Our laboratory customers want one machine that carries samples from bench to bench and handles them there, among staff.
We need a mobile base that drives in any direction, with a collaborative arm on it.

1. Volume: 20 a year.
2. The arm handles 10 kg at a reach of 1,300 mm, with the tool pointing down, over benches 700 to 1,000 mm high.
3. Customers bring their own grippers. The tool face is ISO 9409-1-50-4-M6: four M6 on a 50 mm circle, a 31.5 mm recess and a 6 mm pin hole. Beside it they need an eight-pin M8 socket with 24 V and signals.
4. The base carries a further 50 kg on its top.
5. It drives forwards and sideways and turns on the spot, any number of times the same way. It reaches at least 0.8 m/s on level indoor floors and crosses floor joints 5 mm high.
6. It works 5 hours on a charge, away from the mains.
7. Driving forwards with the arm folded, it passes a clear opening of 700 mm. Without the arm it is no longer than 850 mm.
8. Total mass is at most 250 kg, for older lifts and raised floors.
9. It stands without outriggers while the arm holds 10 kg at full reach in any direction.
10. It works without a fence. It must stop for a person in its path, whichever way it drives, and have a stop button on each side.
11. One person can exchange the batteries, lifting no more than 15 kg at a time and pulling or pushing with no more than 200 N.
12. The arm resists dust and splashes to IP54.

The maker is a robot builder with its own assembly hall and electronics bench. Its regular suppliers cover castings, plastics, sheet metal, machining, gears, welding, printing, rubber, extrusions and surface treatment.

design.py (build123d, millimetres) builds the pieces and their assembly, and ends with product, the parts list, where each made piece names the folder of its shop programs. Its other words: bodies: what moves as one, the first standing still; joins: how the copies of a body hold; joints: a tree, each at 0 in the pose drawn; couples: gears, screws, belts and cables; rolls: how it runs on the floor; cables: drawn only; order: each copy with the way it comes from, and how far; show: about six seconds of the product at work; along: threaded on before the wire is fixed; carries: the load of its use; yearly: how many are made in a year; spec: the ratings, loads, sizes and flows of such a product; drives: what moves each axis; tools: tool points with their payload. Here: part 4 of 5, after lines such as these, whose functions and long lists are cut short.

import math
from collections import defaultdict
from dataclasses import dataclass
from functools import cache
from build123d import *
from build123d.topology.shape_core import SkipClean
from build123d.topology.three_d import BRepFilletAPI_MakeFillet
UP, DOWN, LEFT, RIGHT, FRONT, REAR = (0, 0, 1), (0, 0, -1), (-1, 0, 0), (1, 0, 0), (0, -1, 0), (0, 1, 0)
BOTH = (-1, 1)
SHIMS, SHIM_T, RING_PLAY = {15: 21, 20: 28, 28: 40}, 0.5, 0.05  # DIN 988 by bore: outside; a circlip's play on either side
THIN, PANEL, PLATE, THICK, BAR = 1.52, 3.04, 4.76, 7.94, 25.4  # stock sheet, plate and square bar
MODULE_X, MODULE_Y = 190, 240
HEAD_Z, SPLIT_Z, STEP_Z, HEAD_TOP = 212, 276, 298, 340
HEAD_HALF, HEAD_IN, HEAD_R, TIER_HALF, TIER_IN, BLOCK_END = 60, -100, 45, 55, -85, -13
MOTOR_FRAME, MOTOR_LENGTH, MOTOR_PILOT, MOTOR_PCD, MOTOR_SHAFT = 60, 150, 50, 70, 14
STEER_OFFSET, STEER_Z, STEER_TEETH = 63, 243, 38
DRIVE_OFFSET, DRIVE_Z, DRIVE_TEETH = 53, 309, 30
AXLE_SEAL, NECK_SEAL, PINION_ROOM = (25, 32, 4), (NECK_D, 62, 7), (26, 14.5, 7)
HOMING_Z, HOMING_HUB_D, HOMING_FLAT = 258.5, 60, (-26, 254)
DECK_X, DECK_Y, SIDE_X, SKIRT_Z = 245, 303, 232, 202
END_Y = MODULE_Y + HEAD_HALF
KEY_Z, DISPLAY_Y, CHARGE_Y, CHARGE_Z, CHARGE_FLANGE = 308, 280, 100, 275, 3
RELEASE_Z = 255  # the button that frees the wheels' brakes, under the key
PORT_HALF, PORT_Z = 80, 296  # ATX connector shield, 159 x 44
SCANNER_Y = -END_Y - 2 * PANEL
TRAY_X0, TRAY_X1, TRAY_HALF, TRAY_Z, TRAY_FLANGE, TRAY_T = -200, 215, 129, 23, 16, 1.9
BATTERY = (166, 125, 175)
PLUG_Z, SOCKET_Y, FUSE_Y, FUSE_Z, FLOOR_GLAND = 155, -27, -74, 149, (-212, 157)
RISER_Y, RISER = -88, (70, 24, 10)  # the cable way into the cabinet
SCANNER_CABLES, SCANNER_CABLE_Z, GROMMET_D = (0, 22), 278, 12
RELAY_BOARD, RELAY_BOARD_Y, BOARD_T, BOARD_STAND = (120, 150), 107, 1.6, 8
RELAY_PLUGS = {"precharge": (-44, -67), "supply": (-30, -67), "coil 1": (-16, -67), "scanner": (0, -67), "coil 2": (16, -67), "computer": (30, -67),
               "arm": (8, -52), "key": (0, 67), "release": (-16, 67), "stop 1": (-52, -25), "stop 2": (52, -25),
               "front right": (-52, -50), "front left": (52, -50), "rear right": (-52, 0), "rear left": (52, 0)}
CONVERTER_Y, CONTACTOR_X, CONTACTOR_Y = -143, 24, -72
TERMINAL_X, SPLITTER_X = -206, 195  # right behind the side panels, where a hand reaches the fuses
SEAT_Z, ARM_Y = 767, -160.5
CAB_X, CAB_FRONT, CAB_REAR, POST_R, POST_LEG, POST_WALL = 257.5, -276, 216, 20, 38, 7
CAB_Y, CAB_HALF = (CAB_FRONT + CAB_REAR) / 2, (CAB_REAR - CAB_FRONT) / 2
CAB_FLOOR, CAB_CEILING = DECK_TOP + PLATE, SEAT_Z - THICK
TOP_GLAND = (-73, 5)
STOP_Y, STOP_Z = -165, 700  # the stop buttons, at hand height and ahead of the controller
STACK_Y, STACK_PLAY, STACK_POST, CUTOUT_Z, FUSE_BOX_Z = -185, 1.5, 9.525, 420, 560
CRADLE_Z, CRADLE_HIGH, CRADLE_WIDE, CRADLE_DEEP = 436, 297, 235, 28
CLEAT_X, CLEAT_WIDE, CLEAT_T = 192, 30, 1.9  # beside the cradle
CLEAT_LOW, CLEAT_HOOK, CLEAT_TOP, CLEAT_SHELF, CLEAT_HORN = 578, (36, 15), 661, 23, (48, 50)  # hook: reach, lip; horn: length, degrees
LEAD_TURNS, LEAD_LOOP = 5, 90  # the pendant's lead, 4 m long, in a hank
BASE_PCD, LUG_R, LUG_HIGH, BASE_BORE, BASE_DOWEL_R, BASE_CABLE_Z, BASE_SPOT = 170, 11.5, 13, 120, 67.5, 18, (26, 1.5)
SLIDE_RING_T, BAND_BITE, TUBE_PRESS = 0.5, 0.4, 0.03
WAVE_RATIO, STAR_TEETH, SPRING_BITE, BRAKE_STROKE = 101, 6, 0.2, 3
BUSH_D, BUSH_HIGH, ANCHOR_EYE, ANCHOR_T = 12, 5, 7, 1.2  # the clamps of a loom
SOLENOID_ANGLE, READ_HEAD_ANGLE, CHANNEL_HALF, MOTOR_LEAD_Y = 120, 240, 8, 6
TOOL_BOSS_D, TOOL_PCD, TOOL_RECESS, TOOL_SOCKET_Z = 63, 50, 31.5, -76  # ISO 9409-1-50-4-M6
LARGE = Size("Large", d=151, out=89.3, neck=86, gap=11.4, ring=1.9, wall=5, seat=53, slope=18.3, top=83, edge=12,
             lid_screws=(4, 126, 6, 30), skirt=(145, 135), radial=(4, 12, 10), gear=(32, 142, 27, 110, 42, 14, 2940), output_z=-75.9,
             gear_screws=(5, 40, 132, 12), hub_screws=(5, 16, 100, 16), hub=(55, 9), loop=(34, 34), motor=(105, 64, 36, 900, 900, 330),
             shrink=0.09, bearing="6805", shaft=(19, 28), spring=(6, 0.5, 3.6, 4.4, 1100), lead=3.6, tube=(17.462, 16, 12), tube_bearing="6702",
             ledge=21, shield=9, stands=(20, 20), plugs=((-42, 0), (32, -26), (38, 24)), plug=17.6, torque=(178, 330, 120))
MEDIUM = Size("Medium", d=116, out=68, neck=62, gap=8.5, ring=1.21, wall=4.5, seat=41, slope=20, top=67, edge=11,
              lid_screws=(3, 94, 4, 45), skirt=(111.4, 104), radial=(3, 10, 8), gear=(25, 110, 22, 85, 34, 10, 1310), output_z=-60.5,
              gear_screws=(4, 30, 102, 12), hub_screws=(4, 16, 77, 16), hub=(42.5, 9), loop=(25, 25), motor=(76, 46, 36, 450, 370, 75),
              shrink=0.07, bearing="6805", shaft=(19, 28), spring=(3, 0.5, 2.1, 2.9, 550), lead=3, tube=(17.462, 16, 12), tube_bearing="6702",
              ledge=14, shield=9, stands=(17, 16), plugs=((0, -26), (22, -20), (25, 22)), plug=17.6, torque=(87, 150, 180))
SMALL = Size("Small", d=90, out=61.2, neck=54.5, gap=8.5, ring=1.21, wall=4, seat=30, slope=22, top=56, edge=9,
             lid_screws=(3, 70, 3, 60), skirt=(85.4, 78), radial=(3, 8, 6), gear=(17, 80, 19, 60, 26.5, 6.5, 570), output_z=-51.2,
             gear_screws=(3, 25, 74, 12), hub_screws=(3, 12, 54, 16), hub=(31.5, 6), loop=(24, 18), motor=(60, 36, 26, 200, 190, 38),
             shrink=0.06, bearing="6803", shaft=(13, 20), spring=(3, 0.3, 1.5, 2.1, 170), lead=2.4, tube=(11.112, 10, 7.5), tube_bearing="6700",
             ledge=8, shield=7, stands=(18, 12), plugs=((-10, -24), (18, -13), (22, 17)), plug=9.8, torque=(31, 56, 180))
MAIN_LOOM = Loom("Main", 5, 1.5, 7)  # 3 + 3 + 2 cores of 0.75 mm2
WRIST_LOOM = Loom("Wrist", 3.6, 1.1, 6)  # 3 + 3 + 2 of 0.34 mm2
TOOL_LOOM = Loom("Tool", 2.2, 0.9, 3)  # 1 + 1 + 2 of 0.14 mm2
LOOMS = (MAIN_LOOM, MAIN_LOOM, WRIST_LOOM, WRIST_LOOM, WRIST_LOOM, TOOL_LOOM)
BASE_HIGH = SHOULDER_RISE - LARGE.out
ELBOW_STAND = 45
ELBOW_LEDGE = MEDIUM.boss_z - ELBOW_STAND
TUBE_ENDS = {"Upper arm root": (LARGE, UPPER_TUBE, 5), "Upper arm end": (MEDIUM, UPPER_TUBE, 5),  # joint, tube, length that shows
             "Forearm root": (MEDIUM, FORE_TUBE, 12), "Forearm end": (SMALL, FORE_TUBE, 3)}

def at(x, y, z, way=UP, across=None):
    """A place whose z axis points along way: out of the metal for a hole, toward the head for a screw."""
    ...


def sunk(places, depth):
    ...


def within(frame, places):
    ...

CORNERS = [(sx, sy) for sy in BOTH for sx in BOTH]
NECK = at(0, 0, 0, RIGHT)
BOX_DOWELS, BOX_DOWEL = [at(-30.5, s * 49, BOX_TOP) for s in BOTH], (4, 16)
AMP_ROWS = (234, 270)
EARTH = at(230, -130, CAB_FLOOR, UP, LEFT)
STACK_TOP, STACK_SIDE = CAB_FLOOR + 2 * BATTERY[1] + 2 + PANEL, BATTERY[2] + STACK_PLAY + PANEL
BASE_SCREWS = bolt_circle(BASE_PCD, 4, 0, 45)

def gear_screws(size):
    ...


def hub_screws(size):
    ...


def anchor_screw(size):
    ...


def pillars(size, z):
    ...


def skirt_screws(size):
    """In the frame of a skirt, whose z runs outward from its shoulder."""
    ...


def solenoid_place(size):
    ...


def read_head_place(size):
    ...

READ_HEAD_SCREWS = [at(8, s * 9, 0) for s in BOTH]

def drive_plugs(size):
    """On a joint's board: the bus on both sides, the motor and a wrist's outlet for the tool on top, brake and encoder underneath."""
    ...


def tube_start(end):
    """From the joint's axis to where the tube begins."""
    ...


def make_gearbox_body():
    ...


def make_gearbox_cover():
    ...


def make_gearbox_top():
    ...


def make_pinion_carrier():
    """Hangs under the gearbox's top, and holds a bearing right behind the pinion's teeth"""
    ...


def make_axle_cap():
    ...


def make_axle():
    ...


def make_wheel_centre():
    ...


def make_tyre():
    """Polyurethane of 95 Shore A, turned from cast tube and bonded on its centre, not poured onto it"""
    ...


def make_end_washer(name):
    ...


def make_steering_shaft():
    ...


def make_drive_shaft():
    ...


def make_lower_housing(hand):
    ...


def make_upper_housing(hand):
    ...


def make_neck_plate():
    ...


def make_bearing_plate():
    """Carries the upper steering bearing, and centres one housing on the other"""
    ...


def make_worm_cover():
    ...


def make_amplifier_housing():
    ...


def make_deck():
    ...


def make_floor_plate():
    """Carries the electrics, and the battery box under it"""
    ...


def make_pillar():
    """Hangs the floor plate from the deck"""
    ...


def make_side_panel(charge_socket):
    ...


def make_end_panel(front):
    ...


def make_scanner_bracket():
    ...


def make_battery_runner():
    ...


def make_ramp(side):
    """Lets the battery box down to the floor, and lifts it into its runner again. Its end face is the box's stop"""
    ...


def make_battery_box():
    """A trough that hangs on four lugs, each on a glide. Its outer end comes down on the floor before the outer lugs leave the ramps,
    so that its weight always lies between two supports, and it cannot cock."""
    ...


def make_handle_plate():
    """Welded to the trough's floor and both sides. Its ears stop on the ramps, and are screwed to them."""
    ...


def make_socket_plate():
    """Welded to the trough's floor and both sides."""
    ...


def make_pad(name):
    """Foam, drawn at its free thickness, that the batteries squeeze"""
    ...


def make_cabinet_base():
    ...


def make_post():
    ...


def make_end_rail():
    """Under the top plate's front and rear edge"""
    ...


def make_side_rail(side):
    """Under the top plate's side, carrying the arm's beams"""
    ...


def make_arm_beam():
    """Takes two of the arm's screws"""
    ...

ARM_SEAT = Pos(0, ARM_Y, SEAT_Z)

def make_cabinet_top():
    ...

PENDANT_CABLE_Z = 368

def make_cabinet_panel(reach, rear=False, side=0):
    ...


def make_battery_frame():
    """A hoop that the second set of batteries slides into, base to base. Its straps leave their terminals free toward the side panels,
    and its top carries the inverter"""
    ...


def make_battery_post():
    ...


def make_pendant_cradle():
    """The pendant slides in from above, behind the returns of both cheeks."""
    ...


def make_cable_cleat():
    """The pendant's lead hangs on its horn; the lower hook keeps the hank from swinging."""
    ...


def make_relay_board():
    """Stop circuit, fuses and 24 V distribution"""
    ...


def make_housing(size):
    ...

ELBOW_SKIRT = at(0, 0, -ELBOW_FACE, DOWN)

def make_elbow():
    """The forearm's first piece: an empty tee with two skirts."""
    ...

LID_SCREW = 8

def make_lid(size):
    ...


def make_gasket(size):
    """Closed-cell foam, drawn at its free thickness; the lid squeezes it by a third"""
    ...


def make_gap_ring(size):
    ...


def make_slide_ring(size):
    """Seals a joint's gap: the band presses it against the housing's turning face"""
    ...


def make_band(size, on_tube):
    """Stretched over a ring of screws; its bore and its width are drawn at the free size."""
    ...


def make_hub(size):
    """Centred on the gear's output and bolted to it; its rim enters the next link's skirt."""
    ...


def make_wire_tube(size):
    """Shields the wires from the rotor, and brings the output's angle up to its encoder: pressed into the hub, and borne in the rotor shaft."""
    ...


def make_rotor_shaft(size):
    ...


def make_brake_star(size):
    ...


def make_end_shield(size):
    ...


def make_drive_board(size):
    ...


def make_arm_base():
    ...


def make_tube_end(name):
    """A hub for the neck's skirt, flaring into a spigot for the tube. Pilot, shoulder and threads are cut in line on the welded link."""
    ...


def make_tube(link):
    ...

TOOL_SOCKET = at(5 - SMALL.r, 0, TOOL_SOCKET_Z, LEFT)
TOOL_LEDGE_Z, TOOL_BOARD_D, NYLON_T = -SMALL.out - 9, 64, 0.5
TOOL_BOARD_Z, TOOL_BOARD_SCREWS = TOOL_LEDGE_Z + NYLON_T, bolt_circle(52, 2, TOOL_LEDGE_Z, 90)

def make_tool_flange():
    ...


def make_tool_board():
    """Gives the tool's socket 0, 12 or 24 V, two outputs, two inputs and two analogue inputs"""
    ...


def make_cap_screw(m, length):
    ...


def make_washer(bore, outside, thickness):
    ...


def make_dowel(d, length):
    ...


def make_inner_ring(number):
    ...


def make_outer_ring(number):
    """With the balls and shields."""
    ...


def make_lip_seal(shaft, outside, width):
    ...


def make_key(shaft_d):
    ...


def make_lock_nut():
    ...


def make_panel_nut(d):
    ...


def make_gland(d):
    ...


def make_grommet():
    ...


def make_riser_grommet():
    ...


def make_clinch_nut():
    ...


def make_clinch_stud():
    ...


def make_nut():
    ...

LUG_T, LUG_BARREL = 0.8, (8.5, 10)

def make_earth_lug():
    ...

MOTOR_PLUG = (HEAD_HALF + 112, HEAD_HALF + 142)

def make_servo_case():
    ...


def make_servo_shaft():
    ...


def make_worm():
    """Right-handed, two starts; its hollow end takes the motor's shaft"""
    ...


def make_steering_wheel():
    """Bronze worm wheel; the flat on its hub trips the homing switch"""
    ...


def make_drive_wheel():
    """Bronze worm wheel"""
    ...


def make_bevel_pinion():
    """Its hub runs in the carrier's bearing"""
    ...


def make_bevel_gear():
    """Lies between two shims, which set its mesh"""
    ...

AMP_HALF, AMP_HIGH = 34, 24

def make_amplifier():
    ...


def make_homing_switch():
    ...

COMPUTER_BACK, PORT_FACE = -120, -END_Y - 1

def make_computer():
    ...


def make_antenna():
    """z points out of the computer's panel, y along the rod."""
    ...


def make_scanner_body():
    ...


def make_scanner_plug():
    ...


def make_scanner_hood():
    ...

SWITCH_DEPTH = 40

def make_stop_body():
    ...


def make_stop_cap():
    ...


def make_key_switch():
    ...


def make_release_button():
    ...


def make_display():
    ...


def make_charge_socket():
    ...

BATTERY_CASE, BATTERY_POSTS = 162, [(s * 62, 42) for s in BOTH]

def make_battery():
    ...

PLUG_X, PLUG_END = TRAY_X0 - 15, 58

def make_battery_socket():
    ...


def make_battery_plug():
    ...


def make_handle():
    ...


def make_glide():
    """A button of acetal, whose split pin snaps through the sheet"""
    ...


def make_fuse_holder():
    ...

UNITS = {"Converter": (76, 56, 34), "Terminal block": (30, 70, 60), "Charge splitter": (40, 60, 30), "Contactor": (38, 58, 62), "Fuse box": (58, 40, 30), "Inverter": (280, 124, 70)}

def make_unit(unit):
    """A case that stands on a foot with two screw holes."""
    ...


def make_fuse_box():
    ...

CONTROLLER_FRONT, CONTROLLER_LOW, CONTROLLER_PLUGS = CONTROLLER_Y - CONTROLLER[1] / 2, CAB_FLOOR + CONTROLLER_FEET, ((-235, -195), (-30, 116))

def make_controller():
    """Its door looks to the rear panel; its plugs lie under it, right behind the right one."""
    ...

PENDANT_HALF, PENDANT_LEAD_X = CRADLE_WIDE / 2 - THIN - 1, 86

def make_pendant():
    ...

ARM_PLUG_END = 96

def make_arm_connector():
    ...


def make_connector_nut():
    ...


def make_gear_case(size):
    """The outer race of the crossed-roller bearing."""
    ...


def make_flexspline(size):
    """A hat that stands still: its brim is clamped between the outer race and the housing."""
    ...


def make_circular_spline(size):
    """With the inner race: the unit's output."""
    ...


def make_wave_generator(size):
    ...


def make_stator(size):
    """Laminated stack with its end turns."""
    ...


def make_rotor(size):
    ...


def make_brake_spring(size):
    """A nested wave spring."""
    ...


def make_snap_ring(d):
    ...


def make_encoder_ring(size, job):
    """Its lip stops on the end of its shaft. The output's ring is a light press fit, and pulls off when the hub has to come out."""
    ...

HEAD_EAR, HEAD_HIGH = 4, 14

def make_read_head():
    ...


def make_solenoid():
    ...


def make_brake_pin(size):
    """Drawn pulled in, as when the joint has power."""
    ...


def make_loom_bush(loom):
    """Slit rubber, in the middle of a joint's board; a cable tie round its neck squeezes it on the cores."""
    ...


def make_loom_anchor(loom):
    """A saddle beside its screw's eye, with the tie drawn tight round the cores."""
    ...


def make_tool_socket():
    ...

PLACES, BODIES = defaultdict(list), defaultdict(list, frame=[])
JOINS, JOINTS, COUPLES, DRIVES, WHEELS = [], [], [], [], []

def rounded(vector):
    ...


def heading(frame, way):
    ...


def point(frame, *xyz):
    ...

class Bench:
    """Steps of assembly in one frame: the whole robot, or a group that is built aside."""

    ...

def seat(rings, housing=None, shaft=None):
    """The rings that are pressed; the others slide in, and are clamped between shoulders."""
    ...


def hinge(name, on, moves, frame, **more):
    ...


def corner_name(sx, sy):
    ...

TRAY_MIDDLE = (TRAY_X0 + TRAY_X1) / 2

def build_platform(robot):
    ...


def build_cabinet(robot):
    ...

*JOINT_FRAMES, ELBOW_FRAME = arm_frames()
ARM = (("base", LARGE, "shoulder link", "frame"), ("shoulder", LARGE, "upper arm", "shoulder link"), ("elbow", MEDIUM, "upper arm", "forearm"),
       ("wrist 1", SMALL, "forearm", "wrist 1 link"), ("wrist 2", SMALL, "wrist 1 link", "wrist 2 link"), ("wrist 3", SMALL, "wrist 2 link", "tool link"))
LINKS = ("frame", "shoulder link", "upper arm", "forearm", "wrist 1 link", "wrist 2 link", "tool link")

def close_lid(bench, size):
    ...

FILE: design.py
def neck_frame(frame, size):
    return frame * NECK * Pos(0, 0, size.neck)


# the skirt that each joint's hub is screwed into
SKIRTS = (ARM_SEAT * Pos(0, 0, BASE_HIGH), neck_frame(JOINT_FRAMES[0], LARGE), ELBOW_FRAME * ELBOW_SKIRT,
          neck_frame(JOINT_FRAMES[4], SMALL), neck_frame(JOINT_FRAMES[5], SMALL), JOINT_FRAMES[5] * Pos(0, 0, -SMALL.out))
ELBOW_RANGE = [-303, 33]  # the joint itself turns 360 either way, but at these ends the wrist already meets the shoulder: safety limits must stop it at -300 and 28


def hub_frame(index):
    """A joint's frame, turned as its hub lies in the skirt."""
    frame = JOINT_FRAMES[index]
    return frame * at(0, 0, 0, UP, heading(frame.inverse() * SKIRTS[index], RIGHT))


def build_joint(index):
    (name, size, case, output), loom = ARM[index], LOOMS[index]
    frame, kind, rotor, pin, clutch = JOINT_FRAMES[index], size.name, f"{name} rotor", f"{name} brake pin", f"{name} brake star"
    joint, m, bore = Bench(f"{name} joint", frame, case), size.lid_screws[0], size.shaft_d
    housing = joint.put(f"{kind} housing")
    stator = joint.put(f"{kind} stator", way=UP, travel=120, join=(housing, "press"))  # into the heated housing
    front = joint.bearing(size.bearing, Pos(0, 0, size.bearing_z), UP, 120, case, rotor)

    aside = joint.aside("rotor", rotor)
    shaft = aside.put(f"{kind} rotor shaft")
    magnets = aside.put(f"{kind} rotor", way=UP, travel=70, join=(shaft, "glue"))
    spring = aside.put(f"{kind} brake spring", Pos(0, 0, size.spring_z), UP, 35)
    star = aside.put(f"{kind} brake star", Pos(0, 0, size.star_z), UP, 30, clutch)
    aside.put(f"Shim {size.shaft[1]}", Pos(0, 0, size.ring_z - SHIM_T), UP, 30)
    aside.put(f"Snap ring {size.shaft[1]}", Pos(0, 0, size.ring_z), UP, 30, join=(shaft, "snap"))
    seat(aside.bearing(size.tube_bearing, Pos(0, 0, size.tube_bearing_z), UP, 15, rotor, output), shaft)  # sealed: it also shuts the gear's grease in
    joint.take(aside, UP, 140)
    seat(front, housing, shaft)

    aside = joint.aside("end shield")
    shield = aside.put(f"{kind} end shield")
    seat(aside.bearing(size.bearing, Pos(0, 0, size.ledge), DOWN, 20, case, rotor), shield, shaft)
    brake = [aside.copy("Brake solenoid", solenoid_place(size)), aside.copy(f"Brake pin {size.shield}", solenoid_place(size), pin)]
    aside.step(brake, UP, 25)
    joint.take(aside, UP, 80)
    joint.put_along(f"Standoff M{m}x{size.stands[0]} stud {size.shield + 7}", pillars(size, size.shield_top), 70)

    clocked = joint.moved(frame.inverse() * hub_frame(index))
    spline, wave = clocked.copy(f"{kind} circular spline", body=output), joint.copy(f"{kind} wave generator", body=rotor)
    joint.step([joint.copy(f"{kind} gear case"), joint.copy(f"{kind} flexspline"), spline, wave], DOWN, 60)
    JOINS.append([wave, shaft, "press"])
    joint.cap_screws(*size.gear_screws[:2], gear_screws(size))
    aside = clocked.aside("hub", output)
    hub = aside.put(f"{kind} hub")
    tube = aside.put(f"{kind} wire tube", way=UP, travel=25, join=(hub, "press"))
    joint.take(aside, DOWN, 140)
    clocked.cap_screws(*size.hub_screws[:2], hub_screws(size), output)
    clocked.put_along(f"{loom.name} loom anchor", [anchor_screw(size)], 20, output)
    clocked.cap_screws(3, 6, sunk([anchor_screw(size)], -ANCHOR_T), output)

    joint.put(f"Motor encoder ring {bore}", Pos(0, 0, size.shaft_top), UP, 70, rotor, (shaft, "glue"))
    joint.put(f"Output encoder ring {bore}", Pos(0, 0, size.tube_top), UP, 70, output, (tube, "press"))
    joint.put("Read head", read_head_place(size), UP, 70)
    joint.cap_screws(3, 10, within(read_head_place(size), sunk(READ_HEAD_SCREWS, -HEAD_EAR)))
    board = joint.put(f"{kind} drive board", Pos(0, 0, size.board_z), UP, 50)
    joint.put(f"{loom.name} loom bush", Pos(0, 0, size.board_z + BOARD_T), UP, 30, join=(board, "press"))
    joint.put_along(f"Standoff M{m}x{size.stands[1]}", pillars(size, size.board_z + BOARD_T), 50)
    close_lid(joint, size)

    sense = 1 if case == LINKS[index] else -1
    hinge(name, LINKS[index], LINKS[index + 1], frame, range=ELBOW_RANGE if name == "elbow" else [-360, 360])
    hinge(rotor, case, rotor, frame)
    hinge(clutch, rotor, clutch, frame * Pos(0, 0, size.star_z), holds_by=[spring, star])
    # The coil holds the pin up; without power its spring drops it between the star's teeth
    JOINTS.append({"name": pin, "type": "slide", "on": case, "moves": pin, "at": point(frame * solenoid_place(size), 0, 0, 0),
                   "axis": heading(frame, DOWN), "range": [0, BRAKE_STROKE], "holds_by": brake})
    COUPLES.append({"follows": rotor, "drive": name, "ratio": sense * WAVE_RATIO, "between": [wave, spline], "unit": True})
    DRIVES.append({"joint": name, "by": [stator, magnets], "brake": True, **dict(zip(("rated", "peak", "speed"), size.torque))})
    return joint


def build_tube(link):
    """Welded from a tube and its two end pieces."""
    root, end = (JOINT_FRAMES[1], JOINT_FRAMES[2]) if link == "Upper arm" else (ELBOW_FRAME, JOINT_FRAMES[3])
    bench = Bench(f"{link.lower()} tube", body=link.lower())
    tube = bench.put(f"{link} tube", root * NECK * Pos(0, 0, tube_start(f"{link} root")))
    for piece, frame in ((f"{link} root", root), (f"{link} end", end)):
        bench.put(piece, frame * NECK * Pos(0, 0, TUBE_ENDS[piece][0].neck), heading(frame, LEFT), 30, join=(tube, "weld"))
    return bench


def fasten(robot, size, frame, body, holder, on_tube=False):
    """The ring of screws through a skirt, and the band over them."""
    robot.sunk_screws(*size.radial[:2], within(frame, skirt_screws(size)), body)
    robot.put(f"{size.name} {'tube band' if on_tube else 'band'}", frame * Pos(0, 0, 0 if on_tube else size.ring), body=body, join=(holder, "press"), in_place="opened")


def last(piece):
    return f"{piece}-{len(PLACES[piece])}"


def build_arm(robot):
    base = robot.put("Arm base", ARM_SEAT, UP, 20)
    robot.put_along("Washer M8", within(ARM_SEAT, sunk(BASE_SCREWS, -LUG_HIGH)), 50)
    robot.cap_screws(8, 40, within(ARM_SEAT, sunk(BASE_SCREWS, -LUG_HIGH - 1.6)))
    socket = ARM_SEAT * at(0, LARGE.r - BASE_SPOT[1], BASE_CABLE_Z, REAR)
    robot.step([robot.copy("Arm connector", socket), robot.copy("Connector nut", socket)], REAR, 20)

    def rings(bench, size, frame, body):
        for piece, z in (("ring", 0), ("slide ring", size.gap - SLIDE_RING_T)):
            name = robot.copy(f"{size.name} {piece}", frame * Pos(0, 0, z), body)
            bench.steps.append({"put": [name], "from": heading(frame, UP), "travel": 20})

    def on_skirt(index, frame, body, holder):
        """A joint's hub goes into the skirt of the link before it."""
        rings(robot, LARGE, frame, body)
        robot.take(build_joint(index), heading(frame, UP), 30)
        fasten(robot, LARGE, frame, body, holder)

    def on_hub(group, size, frame, body, holder):
        """A link's skirt goes over the hub of the joint before it."""
        rings(group, size, frame, body)
        robot.take(group, heading(frame, DOWN), 30)
        fasten(robot, size, frame, body, holder)

    def with_tube(link, root, size, holder, index):
        """A tube goes into a neck, and the next joint's neck over the tube."""
        robot.take(build_tube(link), heading(root, RIGHT), 30)
        fasten(robot, size, neck_frame(root, size), link.lower(), holder, True)
        robot.take(build_joint(index), heading(root, RIGHT), 30)
        size = ARM[index][1]
        fasten(robot, size, neck_frame(JOINT_FRAMES[index], size), link.lower(), last(f"{size.name} housing"), True)

    on_skirt(0, SKIRTS[0], "frame", base)
    on_skirt(1, SKIRTS[1], "shoulder link", last("Large housing"))
    with_tube("Upper arm", JOINT_FRAMES[1], LARGE, last("Large housing"), 2)
    elbow = Bench("elbow tee", ELBOW_FRAME, "forearm")
    tee_body = elbow.put("Elbow")
    elbow.put_along(f"Standoff M3x{ELBOW_STAND}", pillars(MEDIUM, ELBOW_LEDGE), 60)
    close_lid(elbow, MEDIUM)
    on_hub(elbow, MEDIUM, SKIRTS[2], "forearm", tee_body)
    with_tube("Forearm", ELBOW_FRAME, MEDIUM, tee_body, 3)
    for index in (4, 5):
        on_hub(build_joint(index), SMALL, SKIRTS[index - 1], LINKS[index], last("Small housing"))
    tool = Bench("tool end", JOINT_FRAMES[5], "tool link")
    flange = tool.put("Tool flange")
    tool.put_along("Tool socket", [TOOL_SOCKET], 15)
    tool.put_along("Nylon washer", TOOL_BOARD_SCREWS, 30)
    tool.put("Tool board", Pos(0, 0, TOOL_BOARD_Z), UP, 30)
    tool.cap_screws(3, 6, sunk(TOOL_BOARD_SCREWS, -NYLON_T - BOARD_T))
    on_hub(tool, SMALL, SKIRTS[5], "tool link", flange)


ROBOT = Bench("robot")
build_platform(ROBOT)
build_cabinet(ROBOT)
build_arm(ROBOT)


BEND = 3.3  # radius, in diameters
RED, BLACK, SHEATH, ORANGE = "#b3201c plastic", "black rubber", "#a9aaa6 plastic", "#d9701e plastic"
DATA, GREEN_YELLOW = "#2f6fb5 plastic", "#8fb02a plastic"
POST_Z, BUS_Z, AMP_FACE = TRAY_Z + TRAY_T + BATTERY_CASE + 6, AMP_ROWS[1], MODULE_Y - AMP_HALF
RELAY_TOP = HEAD_Z + BOARD_STAND + BOARD_T
BLOCK_X, BLOCK_REAR, PLUGS_Z = TERMINAL_X + UNITS["Terminal block"][0] / 2, UNITS["Terminal block"][1] / 2, CAB_FLOOR + 20
RISER_X = {"charge": -24, "cut-out": -15, "data": -4, "arm": RELAY_PLUGS["arm"][0]}


def cable(d, finish, corners, bodies=("frame",)):
    """Straight runs between the corners, and a bend at each. bodies: of each corner; the last holds for the rest."""
    points = [Vector(*corner) for corner in corners]
    ways = [(b - a).normalized() for a, b in zip(points, points[1:])]
    stations = [(0, points[0], ways[0])]
    for k, (before, after) in enumerate(zip(ways, ways[1:]), 1):
        reach = BEND * d * math.tan(math.radians(before.get_angle(after)) / 2)
        stations += [(k, points[k] - before * reach, before), (k, points[k] + after * reach, after)]
    stations.append((len(ways), points[-1], ways[-1]))
    kept = [s for s, last in zip(stations, [None, *stations]) if not last or (s[1] - last[1]).length > 0.5]
    return {"d": d, "finish": finish, "through": [[bodies[min(k, len(bodies) - 1)], rounded(place), rounded(way)] for k, place, way in kept]}


def relay_lead(d, plug, height, *onward):
    """Rises from a plug of the relay board."""
    x, y = RELAY_PLUGS[plug][0], RELAY_BOARD_Y + RELAY_PLUGS[plug][1]
    return cable(d, SHEATH, [(x, y, RELAY_TOP), (x, y, height), *onward])


def module_cables(sx, sy):
    def run(*corners):
        return [(sx * x, sy * y, z) for x, y, z in corners]
    cables, low, plug_y = [], AMP_ROWS[0] + 7, MODULE_Y - MOTOR_PLUG[0]
    for offset, z, amp in ((STEER_OFFSET, STEER_Z, low), (DRIVE_OFFSET, DRIVE_Z, BUS_Z)):
        x = MODULE_X - offset - MOTOR_FRAME / 2 - 6
        cables.append(cable(7, ORANGE, run((x, plug_y, z), (x, plug_y + 20, z), (84, 160, amp), (84, AMP_FACE, amp))))
    switch, gap, lane = MODULE_Y - HEAD_HALF - 16, (STEER_Z + DRIVE_Z) / 2, sy * (16 - 8 * sx)
    return cables + [
        cable(8, BLACK, [(BLOCK_X, lane, low), (sx * 70, lane, low), *run((70, AMP_FACE, low))]),
        relay_lead(7, corner_name(sx, sy), BUS_Z, (sx * 70, 70 + 95 * sy, BUS_Z), *run((70, AMP_FACE, BUS_Z))),
        cable(7, BLACK, run((78, MODULE_Y - 28, AMP_ROWS[0] + 15), (78, MODULE_Y - 28, AMP_ROWS[1] - 15))),
        cable(3, BLACK, run((MODULE_X, switch, HOMING_Z), (MODULE_X, 150, HOMING_Z), (166, 150, gap), (77, 172, gap), (77, 185, low - 4), (77, AMP_FACE, low - 4)))]


def main_battery_cables():
    left, right, y, end = TRAY_MIDDLE - BATTERY[0] / 2 - 69, TRAY_MIDDLE + BATTERY[0] / 2 + 62, 21, TRAY_X0 + 26
    return [*(cable(6, RED, [(TRAY_MIDDLE - 14, s * y, POST_Z), (TRAY_MIDDLE + 14, s * y, POST_Z)]) for s in BOTH),
            cable(6, RED, [(right, 7 - y, POST_Z), (right, y - 7, POST_Z)]),
            cable(6, RED, [(left, -y, POST_Z), (end, -y, POST_Z), (end, FUSE_Y, POST_Z), (end, FUSE_Y, FUSE_Z + 8)]),
            cable(6, RED, [(end - 5, FUSE_Y + 8, FUSE_Z), (end - 5, SOCKET_Y - 4, PLUG_Z - 3), (TRAY_X0, SOCKET_Y - 4, PLUG_Z - 3)]),
            cable(6, BLACK, [(left, y, POST_Z), (end, y, POST_Z), (end, SOCKET_Y + 4, PLUG_Z + 3), (TRAY_X0, SOCKET_Y + 4, PLUG_Z + 3)]),
            cable(10, SHEATH, [(PLUG_X, PLUG_END, PLUG_Z), (*FLOOR_GLAND, PLUG_Z - 8), (*FLOOR_GLAND, 248), (-168, 120, 248), (TERMINAL_X + 6, BLOCK_REAR, 248)])]


def unit_top(unit):
    return HEAD_Z + UNITS[unit][2]


def platform_cables():
    contactor_rear, converter_top, key = CONTACTOR_Y + UNITS["Contactor"][1] / 2, unit_top("Converter"), END_Y + PANEL - SWITCH_DEPTH
    splitter_x, splitter_rear, x = SPLITTER_X - UNITS["Charge splitter"][0] / 2, UNITS["Charge splitter"][1] / 2, {plug: place[0] for plug, place in RELAY_PLUGS.items()}
    return [*(cable(7, RED, [(BLOCK_X, s * 8, 262), (s * CONTACTOR_X, s * 8, 262), (s * CONTACTOR_X, contactor_rear, 262)]) for s in BOTH),
            cable(7, RED, [(-5, CONTACTOR_Y, 262), (5, CONTACTOR_Y, 262)]),
            cable(5, BLACK, [(BLOCK_X, -16, 228), (-60, -16, 228), (-60, CONVERTER_Y, 228), (-UNITS["Converter"][0] / 2, CONVERTER_Y, 228)]),
            cable(7, BLACK, [(SIDE_X - 30, CHARGE_Y, CHARGE_Z), (177, CHARGE_Y, CHARGE_Z), (182, 55, 230), (182, splitter_rear, 230)]),
            cable(7, BLACK, [(splitter_x, 0, 228), (BLOCK_X, 0, 228)]),
            relay_lead(3, "precharge", 251, (x["precharge"], 18, 251), (BLOCK_X, 18, 251)),
            relay_lead(5, "supply", 283, (x["supply"], CONVERTER_Y, 283), (x["supply"], CONVERTER_Y, converter_top)),
            relay_lead(6, "scanner", SCANNER_CABLE_Z, (SCANNER_CABLES[0], SCANNER_Y, SCANNER_CABLE_Z)),
            cable(4, DATA, [(SCANNER_CABLES[1], SCANNER_Y, SCANNER_CABLE_Z), (SCANNER_CABLES[1], -250, SCANNER_CABLE_Z), (SCANNER_CABLES[1], -250, PORT_Z - 2)]),
            cable(3, BLACK, [(7, key, KEY_Z), (7, 235, KEY_Z), (41, 195, 283), (41, -100, 283), (32, CONVERTER_Y, 283), (32, CONVERTER_Y, converter_top)]),
            relay_lead(5, "computer", 305, (x["computer"], COMPUTER_BACK, 305)),
            relay_lead(4, "key", KEY_Z, (0, key, KEY_Z)),
            relay_lead(4, "release", RELEASE_Z, (x["release"], 215, RELEASE_Z), (0, 240, RELEASE_Z), (0, key, RELEASE_Z)),
            *(relay_lead(4, plug, 292, (x[plug], CONTACTOR_Y + 15, 292), (x[plug], CONTACTOR_Y + 15, unit_top("Contactor"))) for plug in ("coil 1", "coil 2")),
            *(relay_lead(4, f"stop {k}", 326, (20 + 3 * s, 20, 326), (20 + 3 * s, RISER_Y - 7, 326), (20 + 3 * s, RISER_Y - 7, STOP_Z),  # up between batteries and controller
                         (s * 190, STOP_Y, STOP_Z), (s * (CAB_X + PANEL - SWITCH_DEPTH), STOP_Y, STOP_Z)) for k, s in enumerate(BOTH, 1)),
            cable(4, BLACK, [(45, COMPUTER_BACK, 333), (45, DISPLAY_Y - 18, 333)])]


def spare_battery_cables():
    """The four in series, and on through fuse box and cut-out to the inverter."""
    def post(sx, row, end, x):
        """A terminal, and where its lead turns."""
        y, z = STACK_Y + end * BATTERY_POSTS[1][0], CAB_FLOOR + (row + 0.5) * BATTERY[1] + (1 - 2 * row) * BATTERY_POSTS[1][1]
        return [(sx * (BATTERY[2] - 1), y, z), (sx * x, y, z)]
    box_low, box_top = (FUSE_BOX_Z + s * UNITS["Fuse box"][1] / 2 for s in BOTH)
    cutout_top, inverter_z, minus = CUTOUT_Z + UNITS["Contactor"][0] / 2, STACK_TOP + 42, post(-1, 1, 1, 192)
    return [*(cable(5, RED, post(s, 0, -1, 192) + post(s, 1, -1, 192)[::-1]) for s in BOTH),
            cable(5, RED, [*post(-1, 0, 1, 200), (-200, -112, STACK_TOP + 12), (200, -112, STACK_TOP + 12), *post(1, 0, 1, 200)[::-1]]),
            cable(5, RED, [*post(1, 1, 1, 192), (192, -119, STACK_TOP + 20), (-192, -119, STACK_TOP + 20), (-192, -170, STACK_TOP + 20), (-192, -170, box_top)]),
            cable(5, BLACK, [*minus, (-192, -170, minus[0][2]), (-192, -170, box_low)]),
            cable(9, BLACK, [(-200, -200, box_low), (-200, -200, cutout_top)]),
            cable(9, BLACK, [(-228, STACK_Y, cutout_top), (-228, STACK_Y, inverter_z), (-UNITS["Inverter"][0] / 2, STACK_Y, inverter_z)])]


def pendant_lead(d):
    """Corners from the gland, round the cleat in a hank from the outside inward, and up into the pendant."""
    panel, left, right, corners = CAB_REAR + PANEL, CLEAT_X + LEAD_LOOP / 2, CLEAT_X - LEAD_LOOP / 2, []
    for k in reversed(range(LEAD_TURNS)):
        out = (k + 0.6) * (d + 0.5)
        top = CLEAT_TOP + max(CLEAT_T / 2 + d / 2, (out - CLEAT_SHELF) * math.tan(math.radians(CLEAT_HORN[1])) + (CLEAT_T + d) / 2 / math.cos(math.radians(CLEAT_HORN[1]))) + 0.2
        corners += [(x, panel + out, z) for x, z in ((left, PENDANT_CABLE_Z), (left, top), (right, top), (right, PENDANT_CABLE_Z))]
    return [(0, panel + 58, PENDANT_CABLE_Z), *corners, *((PENDANT_LEAD_X, CAB_REAR + 18, z) for z in (PENDANT_CABLE_Z, CRADLE_Z + THIN))]


def cabinet_cables():
    (_, plugs_x), (plugs_front, plugs_rear) = CONTROLLER_PLUGS
    (x, y), socket, inverter = TOP_GLAND, ARM_Y + LARGE.r - BASE_SPOT[1] + ARM_PLUG_END, UNITS["Inverter"][0] / 2
    lug, high, (charge, cutout, data, arm) = point(EARTH, LUG_BARREL[0], 0, LUG_BARREL[1]), STACK_TOP + 47, RISER_X.values()
    return [cable(7, BLACK, [(182, -18, unit_top("Charge splitter")), (182, -18, 318), (charge, -18, 318), (charge, RISER_Y, 318), (charge, RISER_Y, PLUGS_Z), (-196, RISER_Y, PLUGS_Z),
                             (-203, -138, PLUGS_Z), (-203, -138, 470), (-203, -164, 520), (-203, -164, FUSE_BOX_Z - UNITS["Fuse box"][1] / 2)]),
            cable(3, BLACK, [(cutout, -128, unit_top("Converter")), (cutout, -128, 286), (cutout, RISER_Y + 7, 286), (cutout, RISER_Y + 7, PLUGS_Z + 8), (-187, RISER_Y + 7, PLUGS_Z + 8),
                             (-187, -170, PLUGS_Z + 8), (-187, -170, CUTOUT_Z - UNITS["Contactor"][0] / 2)]),
            cable(8, BLACK, [(-inverter, -140, high), (-208, -104, high), (-208, -104, PLUGS_Z), (-208, plugs_front, PLUGS_Z)]),
            relay_lead(7, "arm", 304, (arm, RISER_Y, 304), (arm, RISER_Y, PLUGS_Z), (arm, 20, PLUGS_Z), (plugs_x, 20, PLUGS_Z)),
            cable(5, DATA, [(data, COMPUTER_BACK, 320), (data, RISER_Y, 320), (data, RISER_Y, PLUGS_Z), (data, 0, PLUGS_Z), (plugs_x, 0, PLUGS_Z)]),
            cable(3, GREEN_YELLOW, [lug, (*lug[:2], high), (inverter, lug[1], high)]),
            cable(9, SHEATH, [(-215, plugs_rear, PENDANT_CABLE_Z), (-215, 165, PENDANT_CABLE_Z), (0, 165, PENDANT_CABLE_Z), *pendant_lead(9)]),
            # The shoulder brushes this loop between +100 and +125 degrees of the base; the controller's safety limits keep it out of there.
            cable(10, SHEATH, [(-225, plugs_front, PLUGS_Z), (-225, -106, PLUGS_Z), (-225, -106, 722), (x, y, 722), (x, y, SEAT_Z + 52), (-60, 108, SEAT_Z + 61),
                               (0, 92, SEAT_Z + 28), (0, 35, SEAT_Z + BASE_CABLE_Z), (0, socket, SEAT_Z + BASE_CABLE_Z)])]


def service_loop(index):
    """Corners of a loom: from the bush in its board down the wire tube, and round under the hub to its anchor."""
    size, loom = ARM[index][1], LOOMS[index]
    (side, anchor), z = size.loop, size.hub_web - loom.level
    side = anchor if loom is TOOL_LOOM else side  # inside the hub's screws
    return [point(hub_frame(index), *corner) for corner in ((0, 0, size.board_z + BOARD_T + BUSH_HIGH), (0, 0, z), (side, 0, z), (side, -side, z), (-side, -side, z), (-side, anchor, z))]


def arm_cables():
    """From board to board. Through each joint the loose cores twist between two clamps, a bush in the board and an anchor on the hub,
    with a service loop between them; from there on they lie still."""
    def way(index, x, y, *depths):
        size = ARM[index][1]
        return [point(JOINT_FRAMES[index], x, y, z) for z in (size.board_z + BOARD_T, *depths)]

    def past_anchor(index, reach):
        size = ARM[index][1]
        return point(hub_frame(index), reach, size.loop[1], size.hub_web - LOOMS[index].level)

    def by_neck(index):
        return way(index, ARM[index][1].lead_x, 0, 0)

    def into_neck(hub, index):
        """From the anchor of a hub that lies in this joint's neck up to this joint's board."""
        size = ARM[index][1]
        return [past_anchor(hub, size.ledge + 2), *way(index, size.lead_x, 0, size.board_z - 2 * LOOMS[hub].d)[::-1]]
    cases, wrist, turn, plug_z = [case for _, _, case, _ in ARM], JOINT_FRAMES[5], LARGE.loop[0] + 2, TOOL_BOARD_Z + BOARD_T + 2.2
    onward = ([past_anchor(0, turn), *(point(ARM_SEAT, x, y, BASE_CABLE_Z) for x, y in ((turn, -20), (0, -20), (0, LARGE.r - 13.5)))],
              into_neck(1, 0), [past_anchor(2, 12), point(ELBOW_FRAME, 35, 0, 0), *by_neck(3)[::-1]], into_neck(3, 4), into_neck(4, 5),
              [past_anchor(5, SMALL.loop[1]), *(point(wrist, x, 0, plug_z) for x in (SMALL.loop[1], 4))])
    tool_lead = [(-4, 0, TOOL_BOARD_Z - 1), (-10, 0, TOOL_BOARD_Z - 2), (-17, 0, TOOL_SOCKET_Z), point(TOOL_SOCKET, 0, 0, -8)]
    cables = [*(cable(LOOMS[k].d, BLACK, service_loop(k) + onward[k], ARM[k][2:]) for k in range(len(ARM))),
              cable(MAIN_LOOM.d, BLACK, by_neck(1) + by_neck(2)[::-1], [cases[1]]),
              cable(2, BLACK, [point(wrist, *corner) for corner in tool_lead], ["tool link"])]
    for index, (_, size, case, _) in enumerate(ARM):
        frame, plugs, turns, loom = JOINT_FRAMES[index], drive_plugs(size), size.stack_top + size.lead / 2 + 0.1, LOOMS[index]
        winding = point(frame, math.sqrt((size.motor[0] / 2 - 3) ** 2 - MOTOR_LEAD_Y ** 2), MOTOR_LEAD_Y, turns)
        cables.append(cable(size.lead, RED, [*way(index, size.lead_x, MOTOR_LEAD_Y, turns), winding], [case]))
        thick, top = (WRIST_LOOM if size is SMALL else MAIN_LOOM).core, size.board_z + BOARD_T
        for plug, finish, core, mouth in (("tool" if loom is TOOL_LOOM else "tube", BLACK, loom.core, (0, 0, top + BUSH_HIGH)),
                                          ("neck", BLACK, thick, (size.lead_x, 0, top)), ("motor", RED, thick, (size.lead_x, MOTOR_LEAD_Y, top))):
            arch = top + size.plug + BEND * core
            cables.append(cable(core, finish, [*way(index, *plugs[plug], arch), point(frame, *mouth[:2], arch), point(frame, *mouth)], [case]))
        for plug, source, reach in (("brake", solenoid_place(size), 7), ("encoder", read_head_place(size) * Pos(6, 0), 5)):
            start, corner = source.position + Vector(0, 0, 10), Vector(*plugs[plug], size.shield_top + 10)
            start += (corner - start).normalized() * reach
            cables.append(cable(1.5, BLACK, [point(frame, *start), point(frame, *corner), point(frame, *plugs[plug], size.board_z)], [case]))
    return cables


CABLES = main_battery_cables() + platform_cables() + [c for corner in CORNERS for c in module_cables(*corner)] + spare_battery_cables() + cabinet_cables() + arm_cables()


if __name__ == "__main__":
    assembly = Compound(children=[
        *[place * make_floor_plate() for place in PLACES["Floor plate"]],  # Floor plate
        *[place * make_pillar() for place in PLACES["Pillar"]],  # Pillar
        *[place * make_battery_runner() for place in PLACES["Battery runner"]],  # Battery runner
        *[place * make_ramp(-1) for place in PLACES["Front ramp"]],  # Front ramp
        *[place * make_ramp(1) for place in PLACES["Rear ramp"]],  # Rear ramp
        *[place * make_gland(20) for place in PLACES["Gland M20"]],  # Gland M20
        *[place * make_unit("Converter") for place in PLACES["Converter"]],  # Converter
        *[place * make_unit("Terminal block") for place in PLACES["Terminal block"]],  # Terminal block
        *[place * make_unit("Charge splitter") for place in PLACES["Charge splitter"]],  # Charge splitter
        *[place * make_unit("Contactor") for place in PLACES["Contactor"]],  # Contactor
        *[place * make_relay_board() for place in PLACES["Relay board"]],  # Relay board
        *[place * make_gearbox_body() for place in PLACES["Gearbox body"]],  # Gearbox body
        *[place * make_dowel(*BOX_DOWEL) for place in PLACES["Gearbox dowel"]],  # Gearbox dowel
        *[place * make_axle() for place in PLACES["Axle"]],  # Axle
        *[place * make_washer(20.1, SHIMS[20], SHIM_T) for place in PLACES["Shim 20"]],  # Shim 20
        *[place * make_key(20) for place in PLACES["Key 6x6x22"]],  # Key 6x6x22
        *[place * make_bevel_gear() for place in PLACES["Bevel gear"]],  # Bevel gear
        *[place * make_outer_ring("6004") for place in PLACES["Bearing 6004 outer"]],  # Bearing 6004 outer
        *[place * make_inner_ring("6004") for place in PLACES["Bearing 6004 inner"]],  # Bearing 6004 inner
        *[place * make_axle_cap() for place in PLACES["Axle cap"]],  # Axle cap
        *[place * make_gearbox_cover() for place in PLACES["Gearbox cover"]],  # Gearbox cover
        *[place * make_outer_ring("6005") for place in PLACES["Bearing 6005 outer"]],  # Bearing 6005 outer
        *[place * make_inner_ring("6005") for place in PLACES["Bearing 6005 inner"]],  # Bearing 6005 inner
        *[place * make_lip_seal(*AXLE_SEAL) for place in PLACES["Axle seal"]],  # Axle seal
        *[place * make_gearbox_top() for place in PLACES["Gearbox top"]],  # Gearbox top
        *[place * make_outer_ring("6002") for place in PLACES["Bearing 6002 outer"]],  # Bearing 6002 outer
        *[place * make_inner_ring("6002") for place in PLACES["Bearing 6002 inner"]],  # Bearing 6002 inner
        *[place * make_steering_shaft() for place in PLACES["Steering shaft"]],  # Steering shaft
        *[place * make_drive_shaft() for place in PLACES["Drive shaft"]],  # Drive shaft
        *[place * make_washer(15.1, SHIMS[15], SHIM_T) for place in PLACES["Shim 15"]],  # Shim 15
        *[place * make_key(15) for place in PLACES["Key 5x5x22"]],  # Key 5x5x22
        *[place * make_pinion_carrier() for place in PLACES["Pinion carrier"]],  # Pinion carrier
        *[place * make_bevel_pinion() for place in PLACES["Bevel pinion"]],  # Bevel pinion
        *[place * make_outer_ring("6905") for place in PLACES["Bearing 6905 outer"]],  # Bearing 6905 outer
        *[place * make_inner_ring("6905") for place in PLACES["Bearing 6905 inner"]],  # Bearing 6905 inner
        *[place * make_end_washer("Pinion washer") for place in PLACES["Pinion washer"]],  # Pinion washer
        *[place * make_lower_housing(1) for place in PLACES["Lower housing A"]],  # Lower housing A
        *[place * make_outer_ring("6008") for place in PLACES["Bearing 6008 outer"]],  # Bearing 6008 outer
        *[place * make_inner_ring("6008") for place in PLACES["Bearing 6008 inner"]],  # Bearing 6008 inner
        *[place * make_neck_plate() for place in PLACES["Neck plate"]],  # Neck plate
        *[place * make_lip_seal(*NECK_SEAL) for place in PLACES["Neck seal"]],  # Neck seal
        *[place * make_key(40) for place in PLACES["Key 12x8x28"]],  # Key 12x8x28
        *[place * make_steering_wheel() for place in PLACES["Steering worm wheel"]],  # Steering worm wheel
        *[place * make_bearing_plate() for place in PLACES["Bearing plate"]],  # Bearing plate
        *[place * make_outer_ring("6908") for place in PLACES["Bearing 6908 outer"]],  # Bearing 6908 outer
        *[place * make_inner_ring("6908") for place in PLACES["Bearing 6908 inner"]],  # Bearing 6908 inner
        *[place * make_lock_nut() for place in PLACES["Lock nut"]],  # Lock nut
        *[place * make_drive_wheel() for place in PLACES["Drive worm wheel"]],  # Drive worm wheel
        *[place * make_snap_ring(15) for place in PLACES["Snap ring 15"]],  # Snap ring 15
        *[place * make_upper_housing(1) for place in PLACES["Upper housing A"]],  # Upper housing A
        *[place * make_worm() for place in PLACES["Worm"]],  # Worm
        *[place * make_outer_ring("6202") for place in PLACES["Bearing 6202 outer"]],  # Bearing 6202 outer
        *[place * make_inner_ring("6202") for place in PLACES["Bearing 6202 inner"]],  # Bearing 6202 inner
        *[place * make_servo_case() for place in PLACES["Servo case"]],  # Servo case
        *[place * make_servo_shaft() for place in PLACES["Servo shaft"]],  # Servo shaft
        *[place * make_worm_cover() for place in PLACES["Worm cover"]],  # Worm cover
        *[place * make_homing_switch() for place in PLACES["Homing switch"]],  # Homing switch
        *[place * make_amplifier() for place in PLACES["Amplifier"]],  # Amplifier
        *[place * make_amplifier_housing() for place in PLACES["Amplifier housing"]],  # Amplifier housing
        *[place * make_lower_housing(-1) for place in PLACES["Lower housing B"]],  # Lower housing B
        *[place * make_upper_housing(-1) for place in PLACES["Upper housing B"]],  # Upper housing B
        *[place * make_deck() for place in PLACES["Deck"]],  # Deck
        *[place * make_computer() for place in PLACES["Computer"]],  # Computer
        *[place * make_display() for place in PLACES["Display"]],  # Display
        *[place * make_wheel_centre() for place in PLACES["Wheel centre"]],  # Wheel centre
        *[place * make_tyre() for place in PLACES["Tyre"]],  # Tyre
        *[place * make_end_washer("Wheel washer") for place in PLACES["Wheel washer"]],  # Wheel washer
        *[place * make_side_panel(False) for place in PLACES["Right side panel"]],  # Right side panel
        *[place * make_stop_body() for place in PLACES["Stop button body"]],  # Stop button body
        *[place * make_stop_cap() for place in PLACES["Stop button cap"]],  # Stop button cap
        *[place * make_panel_nut(22) for place in PLACES["Panel nut M22"]],  # Panel nut M22
        *[place * make_side_panel(True) for place in PLACES["Left side panel"]],  # Left side panel
        *[place * make_charge_socket() for place in PLACES["Charge socket"]],  # Charge socket
        *[place * make_end_panel(True) for place in PLACES["Front panel"]],  # Front panel
        *[place * make_scanner_bracket() for place in PLACES["Scanner bracket"]],  # Scanner bracket
        *[place * make_grommet() for place in PLACES["Grommet"]],  # Grommet
        *[place * make_scanner_body() for place in PLACES["Scanner body"]],  # Scanner body
        *[place * make_scanner_plug() for place in PLACES["Scanner plug"]],  # Scanner plug
        *[place * make_scanner_hood() for place in PLACES["Scanner hood"]],  # Scanner hood
        *[place * make_end_panel(False) for place in PLACES["Rear panel"]],  # Rear panel
        *[place * make_key_switch() for place in PLACES["Key switch"]],  # Key switch
        *[place * make_release_button() for place in PLACES["Brake release button"]],  # Brake release button
        *[place * make_battery_box() for place in PLACES["Battery box"]],  # Battery box
        *[place * make_socket_plate() for place in PLACES["Socket plate"]],  # Socket plate
        *[place * make_handle_plate() for place in PLACES["Handle plate"]],  # Handle plate
        *[place * make_glide() for place in PLACES["Glide"]],  # Glide

        *[place * make_battery_socket() for place in PLACES["Battery socket"]],  # Battery socket
        *[place * make_battery_plug() for place in PLACES["Battery plug"]],  # Battery plug
        *[place * make_fuse_holder() for place in PLACES["Main fuse"]],  # Main fuse
        *[place * make_panel_nut(16) for place in PLACES["Panel nut M16"]],  # Panel nut M16
        *[place * make_handle() for place in PLACES["Battery handle"]],  # Battery handle
        *[place * make_pad("Battery pad") for place in PLACES["Battery pad"]],  # Battery pad
        *[place * make_battery() for place in PLACES["Battery"]],  # Battery
        *[place * make_cabinet_base() for place in PLACES["Cabinet base"]],  # Cabinet base
        *[place * make_post() for place in PLACES["Post"]],  # Post
        *[place * make_battery_post() for place in PLACES["Battery post"]],  # Battery post
        *[place * make_battery_frame() for place in PLACES["Battery frame"]],  # Battery frame
        *[place * make_clinch_nut() for place in PLACES["Clinch nut"]],  # Clinch nut
        *[place * make_clinch_stud() for place in PLACES["Clinch stud"]],  # Clinch stud
        *[place * make_fuse_box() for place in PLACES["Fuse box"]],  # Fuse box
        *[place * make_unit("Inverter") for place in PLACES["Inverter"]],  # Inverter
        *[place * make_nut() for place in PLACES["Nut M4"]],  # Nut M4
        *[place * make_earth_lug() for place in PLACES["Earth lug"]],  # Earth lug
        *[place * make_riser_grommet() for place in PLACES["Riser grommet"]],  # Riser grommet
        *[place * make_controller() for place in PLACES["Controller"]],  # Controller
        *[place * make_cabinet_top() for place in PLACES["Cabinet top"]],  # Cabinet top
        *[place * make_end_rail() for place in PLACES["End rail"]],  # End rail
        *[place * make_side_rail(-1) for place in PLACES["Right rail"]],  # Right rail
        *[place * make_side_rail(1) for place in PLACES["Left rail"]],  # Left rail
        *[place * make_arm_beam() for place in PLACES["Arm beam"]],  # Arm beam
        *[place * make_dowel(8, 16) for place in PLACES["Dowel"]],  # Dowel
        *[place * make_cabinet_panel(CAB_X, True) for place in PLACES["Cabinet rear"]],  # Cabinet rear
        *[place * make_gland(16) for place in PLACES["Gland M16"]],  # Gland M16
        *[place * make_pendant_cradle() for place in PLACES["Pendant cradle"]],  # Pendant cradle
        *[place * make_cable_cleat() for place in PLACES["Cable cleat"]],  # Cable cleat
        *[place * make_cabinet_panel(CAB_X) for place in PLACES["Cabinet front"]],  # Cabinet front
        *[place * make_pad("Front pad") for place in PLACES["Front pad"]],  # Front pad
        *[place * make_cabinet_panel(CAB_HALF, side=-1) for place in PLACES["Right cabinet side"]],  # Right cabinet side
        *[place * make_cabinet_panel(CAB_HALF, side=1) for place in PLACES["Left cabinet side"]],  # Left cabinet side
        *[place * make_pendant() for place in PLACES["Pendant"]],  # Pendant
        *[place * make_antenna() for place in PLACES["Antenna"]],  # Antenna
        *[place * make_arm_base() for place in PLACES["Arm base"]],  # Arm base
        *[place * make_arm_connector() for place in PLACES["Arm connector"]],  # Arm connector
        *[place * make_connector_nut() for place in PLACES["Connector nut"]],  # Connector nut
        *[place * make_gap_ring(LARGE) for place in PLACES["Large ring"]],  # Large ring
        *[place * make_slide_ring(LARGE) for place in PLACES["Large slide ring"]],  # Large slide ring
        *[place * make_housing(LARGE) for place in PLACES["Large housing"]],  # Large housing
        *[place * make_stator(LARGE) for place in PLACES["Large stator"]],  # Large stator
        *[place * make_outer_ring("6805") for place in PLACES["Bearing 6805 outer"]],  # Bearing 6805 outer
        *[place * make_inner_ring("6805") for place in PLACES["Bearing 6805 inner"]],  # Bearing 6805 inner
        *[place * make_rotor_shaft(LARGE) for place in PLACES["Large rotor shaft"]],  # Large rotor shaft
        *[place * make_rotor(LARGE) for place in PLACES["Large rotor"]],  # Large rotor
        *[place * make_brake_spring(LARGE) for place in PLACES["Large brake spring"]],  # Large brake spring
        *[place * make_brake_star(LARGE) for place in PLACES["Large brake star"]],  # Large brake star
        *[place * make_washer(28.1, SHIMS[28], SHIM_T) for place in PLACES["Shim 28"]],  # Shim 28
        *[place * make_snap_ring(28) for place in PLACES["Snap ring 28"]],  # Snap ring 28
        *[place * make_outer_ring("6702") for place in PLACES["Bearing 6702 outer"]],  # Bearing 6702 outer
        *[place * make_inner_ring("6702") for place in PLACES["Bearing 6702 inner"]],  # Bearing 6702 inner
        *[place * make_end_shield(LARGE) for place in PLACES["Large end shield"]],  # Large end shield
        *[place * make_solenoid() for place in PLACES["Brake solenoid"]],  # Brake solenoid
        *[place * make_brake_pin(LARGE) for place in PLACES["Brake pin 9"]],  # Brake pin 9
        *[place * make_gear_case(LARGE) for place in PLACES["Large gear case"]],  # Large gear case
        *[place * make_flexspline(LARGE) for place in PLACES["Large flexspline"]],  # Large flexspline
        *[place * make_circular_spline(LARGE) for place in PLACES["Large circular spline"]],  # Large circular spline
        *[place * make_wave_generator(LARGE) for place in PLACES["Large wave generator"]],  # Large wave generator
        *[place * make_hub(LARGE) for place in PLACES["Large hub"]],  # Large hub
        *[place * make_wire_tube(LARGE) for place in PLACES["Large wire tube"]],  # Large wire tube
        *[place * make_encoder_ring(LARGE, "Motor") for place in PLACES["Motor encoder ring 25"]],  # Motor encoder ring 25
        *[place * make_encoder_ring(LARGE, "Output") for place in PLACES["Output encoder ring 25"]],  # Output encoder ring 25
        *[place * make_read_head() for place in PLACES["Read head"]],  # Read head
        *[place * make_drive_board(LARGE) for place in PLACES["Large drive board"]],  # Large drive board
        *[place * make_loom_anchor(MAIN_LOOM) for place in PLACES["Main loom anchor"]],  # Main loom anchor
        *[place * make_loom_bush(MAIN_LOOM) for place in PLACES["Main loom bush"]],  # Main loom bush
        *[place * make_gasket(LARGE) for place in PLACES["Large gasket"]],  # Large gasket
        *[place * make_lid(LARGE) for place in PLACES["Large lid"]],  # Large lid
        *[place * make_cap_screw(4, LID_SCREW) for place in PLACES["Lid screw M4"]],  # Lid screw M4
        *[place * make_band(LARGE, False) for place in PLACES["Large band"]],  # Large band
        *[place * make_tube("Upper arm") for place in PLACES["Upper arm tube"]],  # Upper arm tube
        *[place * make_tube_end("Upper arm root") for place in PLACES["Upper arm root"]],  # Upper arm root
        *[place * make_tube_end("Upper arm end") for place in PLACES["Upper arm end"]],  # Upper arm end
        *[place * make_band(LARGE, True) for place in PLACES["Large tube band"]],  # Large tube band
        *[place * make_housing(MEDIUM) for place in PLACES["Medium housing"]],  # Medium housing
        *[place * make_stator(MEDIUM) for place in PLACES["Medium stator"]],  # Medium stator
        *[place * make_rotor_shaft(MEDIUM) for place in PLACES["Medium rotor shaft"]],  # Medium rotor shaft
        *[place * make_rotor(MEDIUM) for place in PLACES["Medium rotor"]],  # Medium rotor
        *[place * make_brake_spring(MEDIUM) for place in PLACES["Medium brake spring"]],  # Medium brake spring
        *[place * make_brake_star(MEDIUM) for place in PLACES["Medium brake star"]],  # Medium brake star
        *[place * make_end_shield(MEDIUM) for place in PLACES["Medium end shield"]],  # Medium end shield
        *[place * make_gear_case(MEDIUM) for place in PLACES["Medium gear case"]],  # Medium gear case
        *[place * make_flexspline(MEDIUM) for place in PLACES["Medium flexspline"]],  # Medium flexspline
        *[place * make_circular_spline(MEDIUM) for place in PLACES["Medium circular spline"]],  # Medium circular spline
        *[place * make_wave_generator(MEDIUM) for place in PLACES["Medium wave generator"]],  # Medium wave generator
        *[place * make_hub(MEDIUM) for place in PLACES["Medium hub"]],  # Medium hub
        *[place * make_wire_tube(MEDIUM) for place in PLACES["Medium wire tube"]],  # Medium wire tube
        *[place * make_drive_board(MEDIUM) for place in PLACES["Medium drive board"]],  # Medium drive board
        *[place * make_loom_anchor(WRIST_LOOM) for place in PLACES["Wrist loom anchor"]],  # Wrist loom anchor
        *[place * make_loom_bush(WRIST_LOOM) for place in PLACES["Wrist loom bush"]],  # Wrist loom bush
        *[place * make_gasket(MEDIUM) for place in PLACES["Medium gasket"]],  # Medium gasket
        *[place * make_lid(MEDIUM) for place in PLACES["Medium lid"]],  # Medium lid
        *[place * make_cap_screw(3, LID_SCREW) for place in PLACES["Lid screw M3"]],  # Lid screw M3
        *[place * make_band(MEDIUM, True) for place in PLACES["Medium tube band"]],  # Medium tube band
        *[place * make_elbow() for place in PLACES["Elbow"]],  # Elbow
        *[place * make_gap_ring(MEDIUM) for place in PLACES["Medium ring"]],  # Medium ring
        *[place * make_slide_ring(MEDIUM) for place in PLACES["Medium slide ring"]],  # Medium slide ring
        *[place * make_band(MEDIUM, False) for place in PLACES["Medium band"]],  # Medium band
        *[place * make_tube("Forearm") for place in PLACES["Forearm tube"]],  # Forearm tube
        *[place * make_tube_end("Forearm root") for place in PLACES["Forearm root"]],  # Forearm root
        *[place * make_tube_end("Forearm end") for place in PLACES["Forearm end"]],  # Forearm end
        *[place * make_housing(SMALL) for place in PLACES["Small housing"]],  # Small housing
        *[place * make_stator(SMALL) for place in PLACES["Small stator"]],  # Small stator
        *[place * make_outer_ring("6803") for place in PLACES["Bearing 6803 outer"]],  # Bearing 6803 outer
        *[place * make_inner_ring("6803") for place in PLACES["Bearing 6803 inner"]],  # Bearing 6803 inner
        *[place * make_rotor_shaft(SMALL) for place in PLACES["Small rotor shaft"]],  # Small rotor shaft
        *[place * make_rotor(SMALL) for place in PLACES["Small rotor"]],  # Small rotor
        *[place * make_brake_spring(SMALL) for place in PLACES["Small brake spring"]],  # Small brake spring
        *[place * make_brake_star(SMALL) for place in PLACES["Small brake star"]],  # Small brake star
        *[place * make_snap_ring(20) for place in PLACES["Snap ring 20"]],  # Snap ring 20
        *[place * make_outer_ring("6700") for place in PLACES["Bearing 6700 outer"]],  # Bearing 6700 outer
        *[place * make_inner_ring("6700") for place in PLACES["Bearing 6700 inner"]],  # Bearing 6700 inner
        *[place * make_end_shield(SMALL) for place in PLACES["Small end shield"]],  # Small end shield
        *[place * make_brake_pin(SMALL) for place in PLACES["Brake pin 7"]],  # Brake pin 7
        *[place * make_gear_case(SMALL) for place in PLACES["Small gear case"]],  # Small gear case
        *[place * make_flexspline(SMALL) for place in PLACES["Small flexspline"]],  # Small flexspline
        *[place * make_circular_spline(SMALL) for place in PLACES["Small circular spline"]],  # Small circular spline
        *[place * make_wave_generator(SMALL) for place in PLACES["Small wave generator"]],  # Small wave generator
        *[place * make_hub(SMALL) for place in PLACES["Small hub"]],  # Small hub
        *[place * make_wire_tube(SMALL) for place in PLACES["Small wire tube"]],  # Small wire tube
        *[place * make_encoder_ring(SMALL, "Motor") for place in PLACES["Motor encoder ring 17"]],  # Motor encoder ring 17
        *[place * make_encoder_ring(SMALL, "Output") for place in PLACES["Output encoder ring 17"]],  # Output encoder ring 17
        *[place * make_drive_board(SMALL) for place in PLACES["Small drive board"]],  # Small drive board
        *[place * make_loom_anchor(TOOL_LOOM) for place in PLACES["Tool loom anchor"]],  # Tool loom anchor
        *[place * make_loom_bush(TOOL_LOOM) for place in PLACES["Tool loom bush"]],  # Tool loom bush
        *[place * make_gasket(SMALL) for place in PLACES["Small gasket"]],  # Small gasket
        *[place * make_lid(SMALL) for place in PLACES["Small lid"]],  # Small lid
        *[place * make_band(SMALL, True) for place in PLACES["Small tube band"]],  # Small tube band
        *[place * make_gap_ring(SMALL) for place in PLACES["Small ring"]],  # Small ring
        *[place * make_slide_ring(SMALL) for place in PLACES["Small slide ring"]],  # Small slide ring
        *[place * make_band(SMALL, False) for place in PLACES["Small band"]],  # Small band
        *[place * make_tool_flange() for place in PLACES["Tool flange"]],  # Tool flange
        *[place * make_tool_socket() for place in PLACES["Tool socket"]],  # Tool socket
        *[place * make_washer(3.2, 7, NYLON_T) for place in PLACES["Nylon washer"]],  # Nylon washer
        *[place * make_tool_board() for place in PLACES["Tool board"]],  # Tool board
        *[place * make_cap_screw(3, 5) for place in PLACES["Cap screw M3x5"]],  # Cap screw M3x5
        *[place * make_cap_screw(3, 6) for place in PLACES["Cap screw M3x6"]],  # Cap screw M3x6
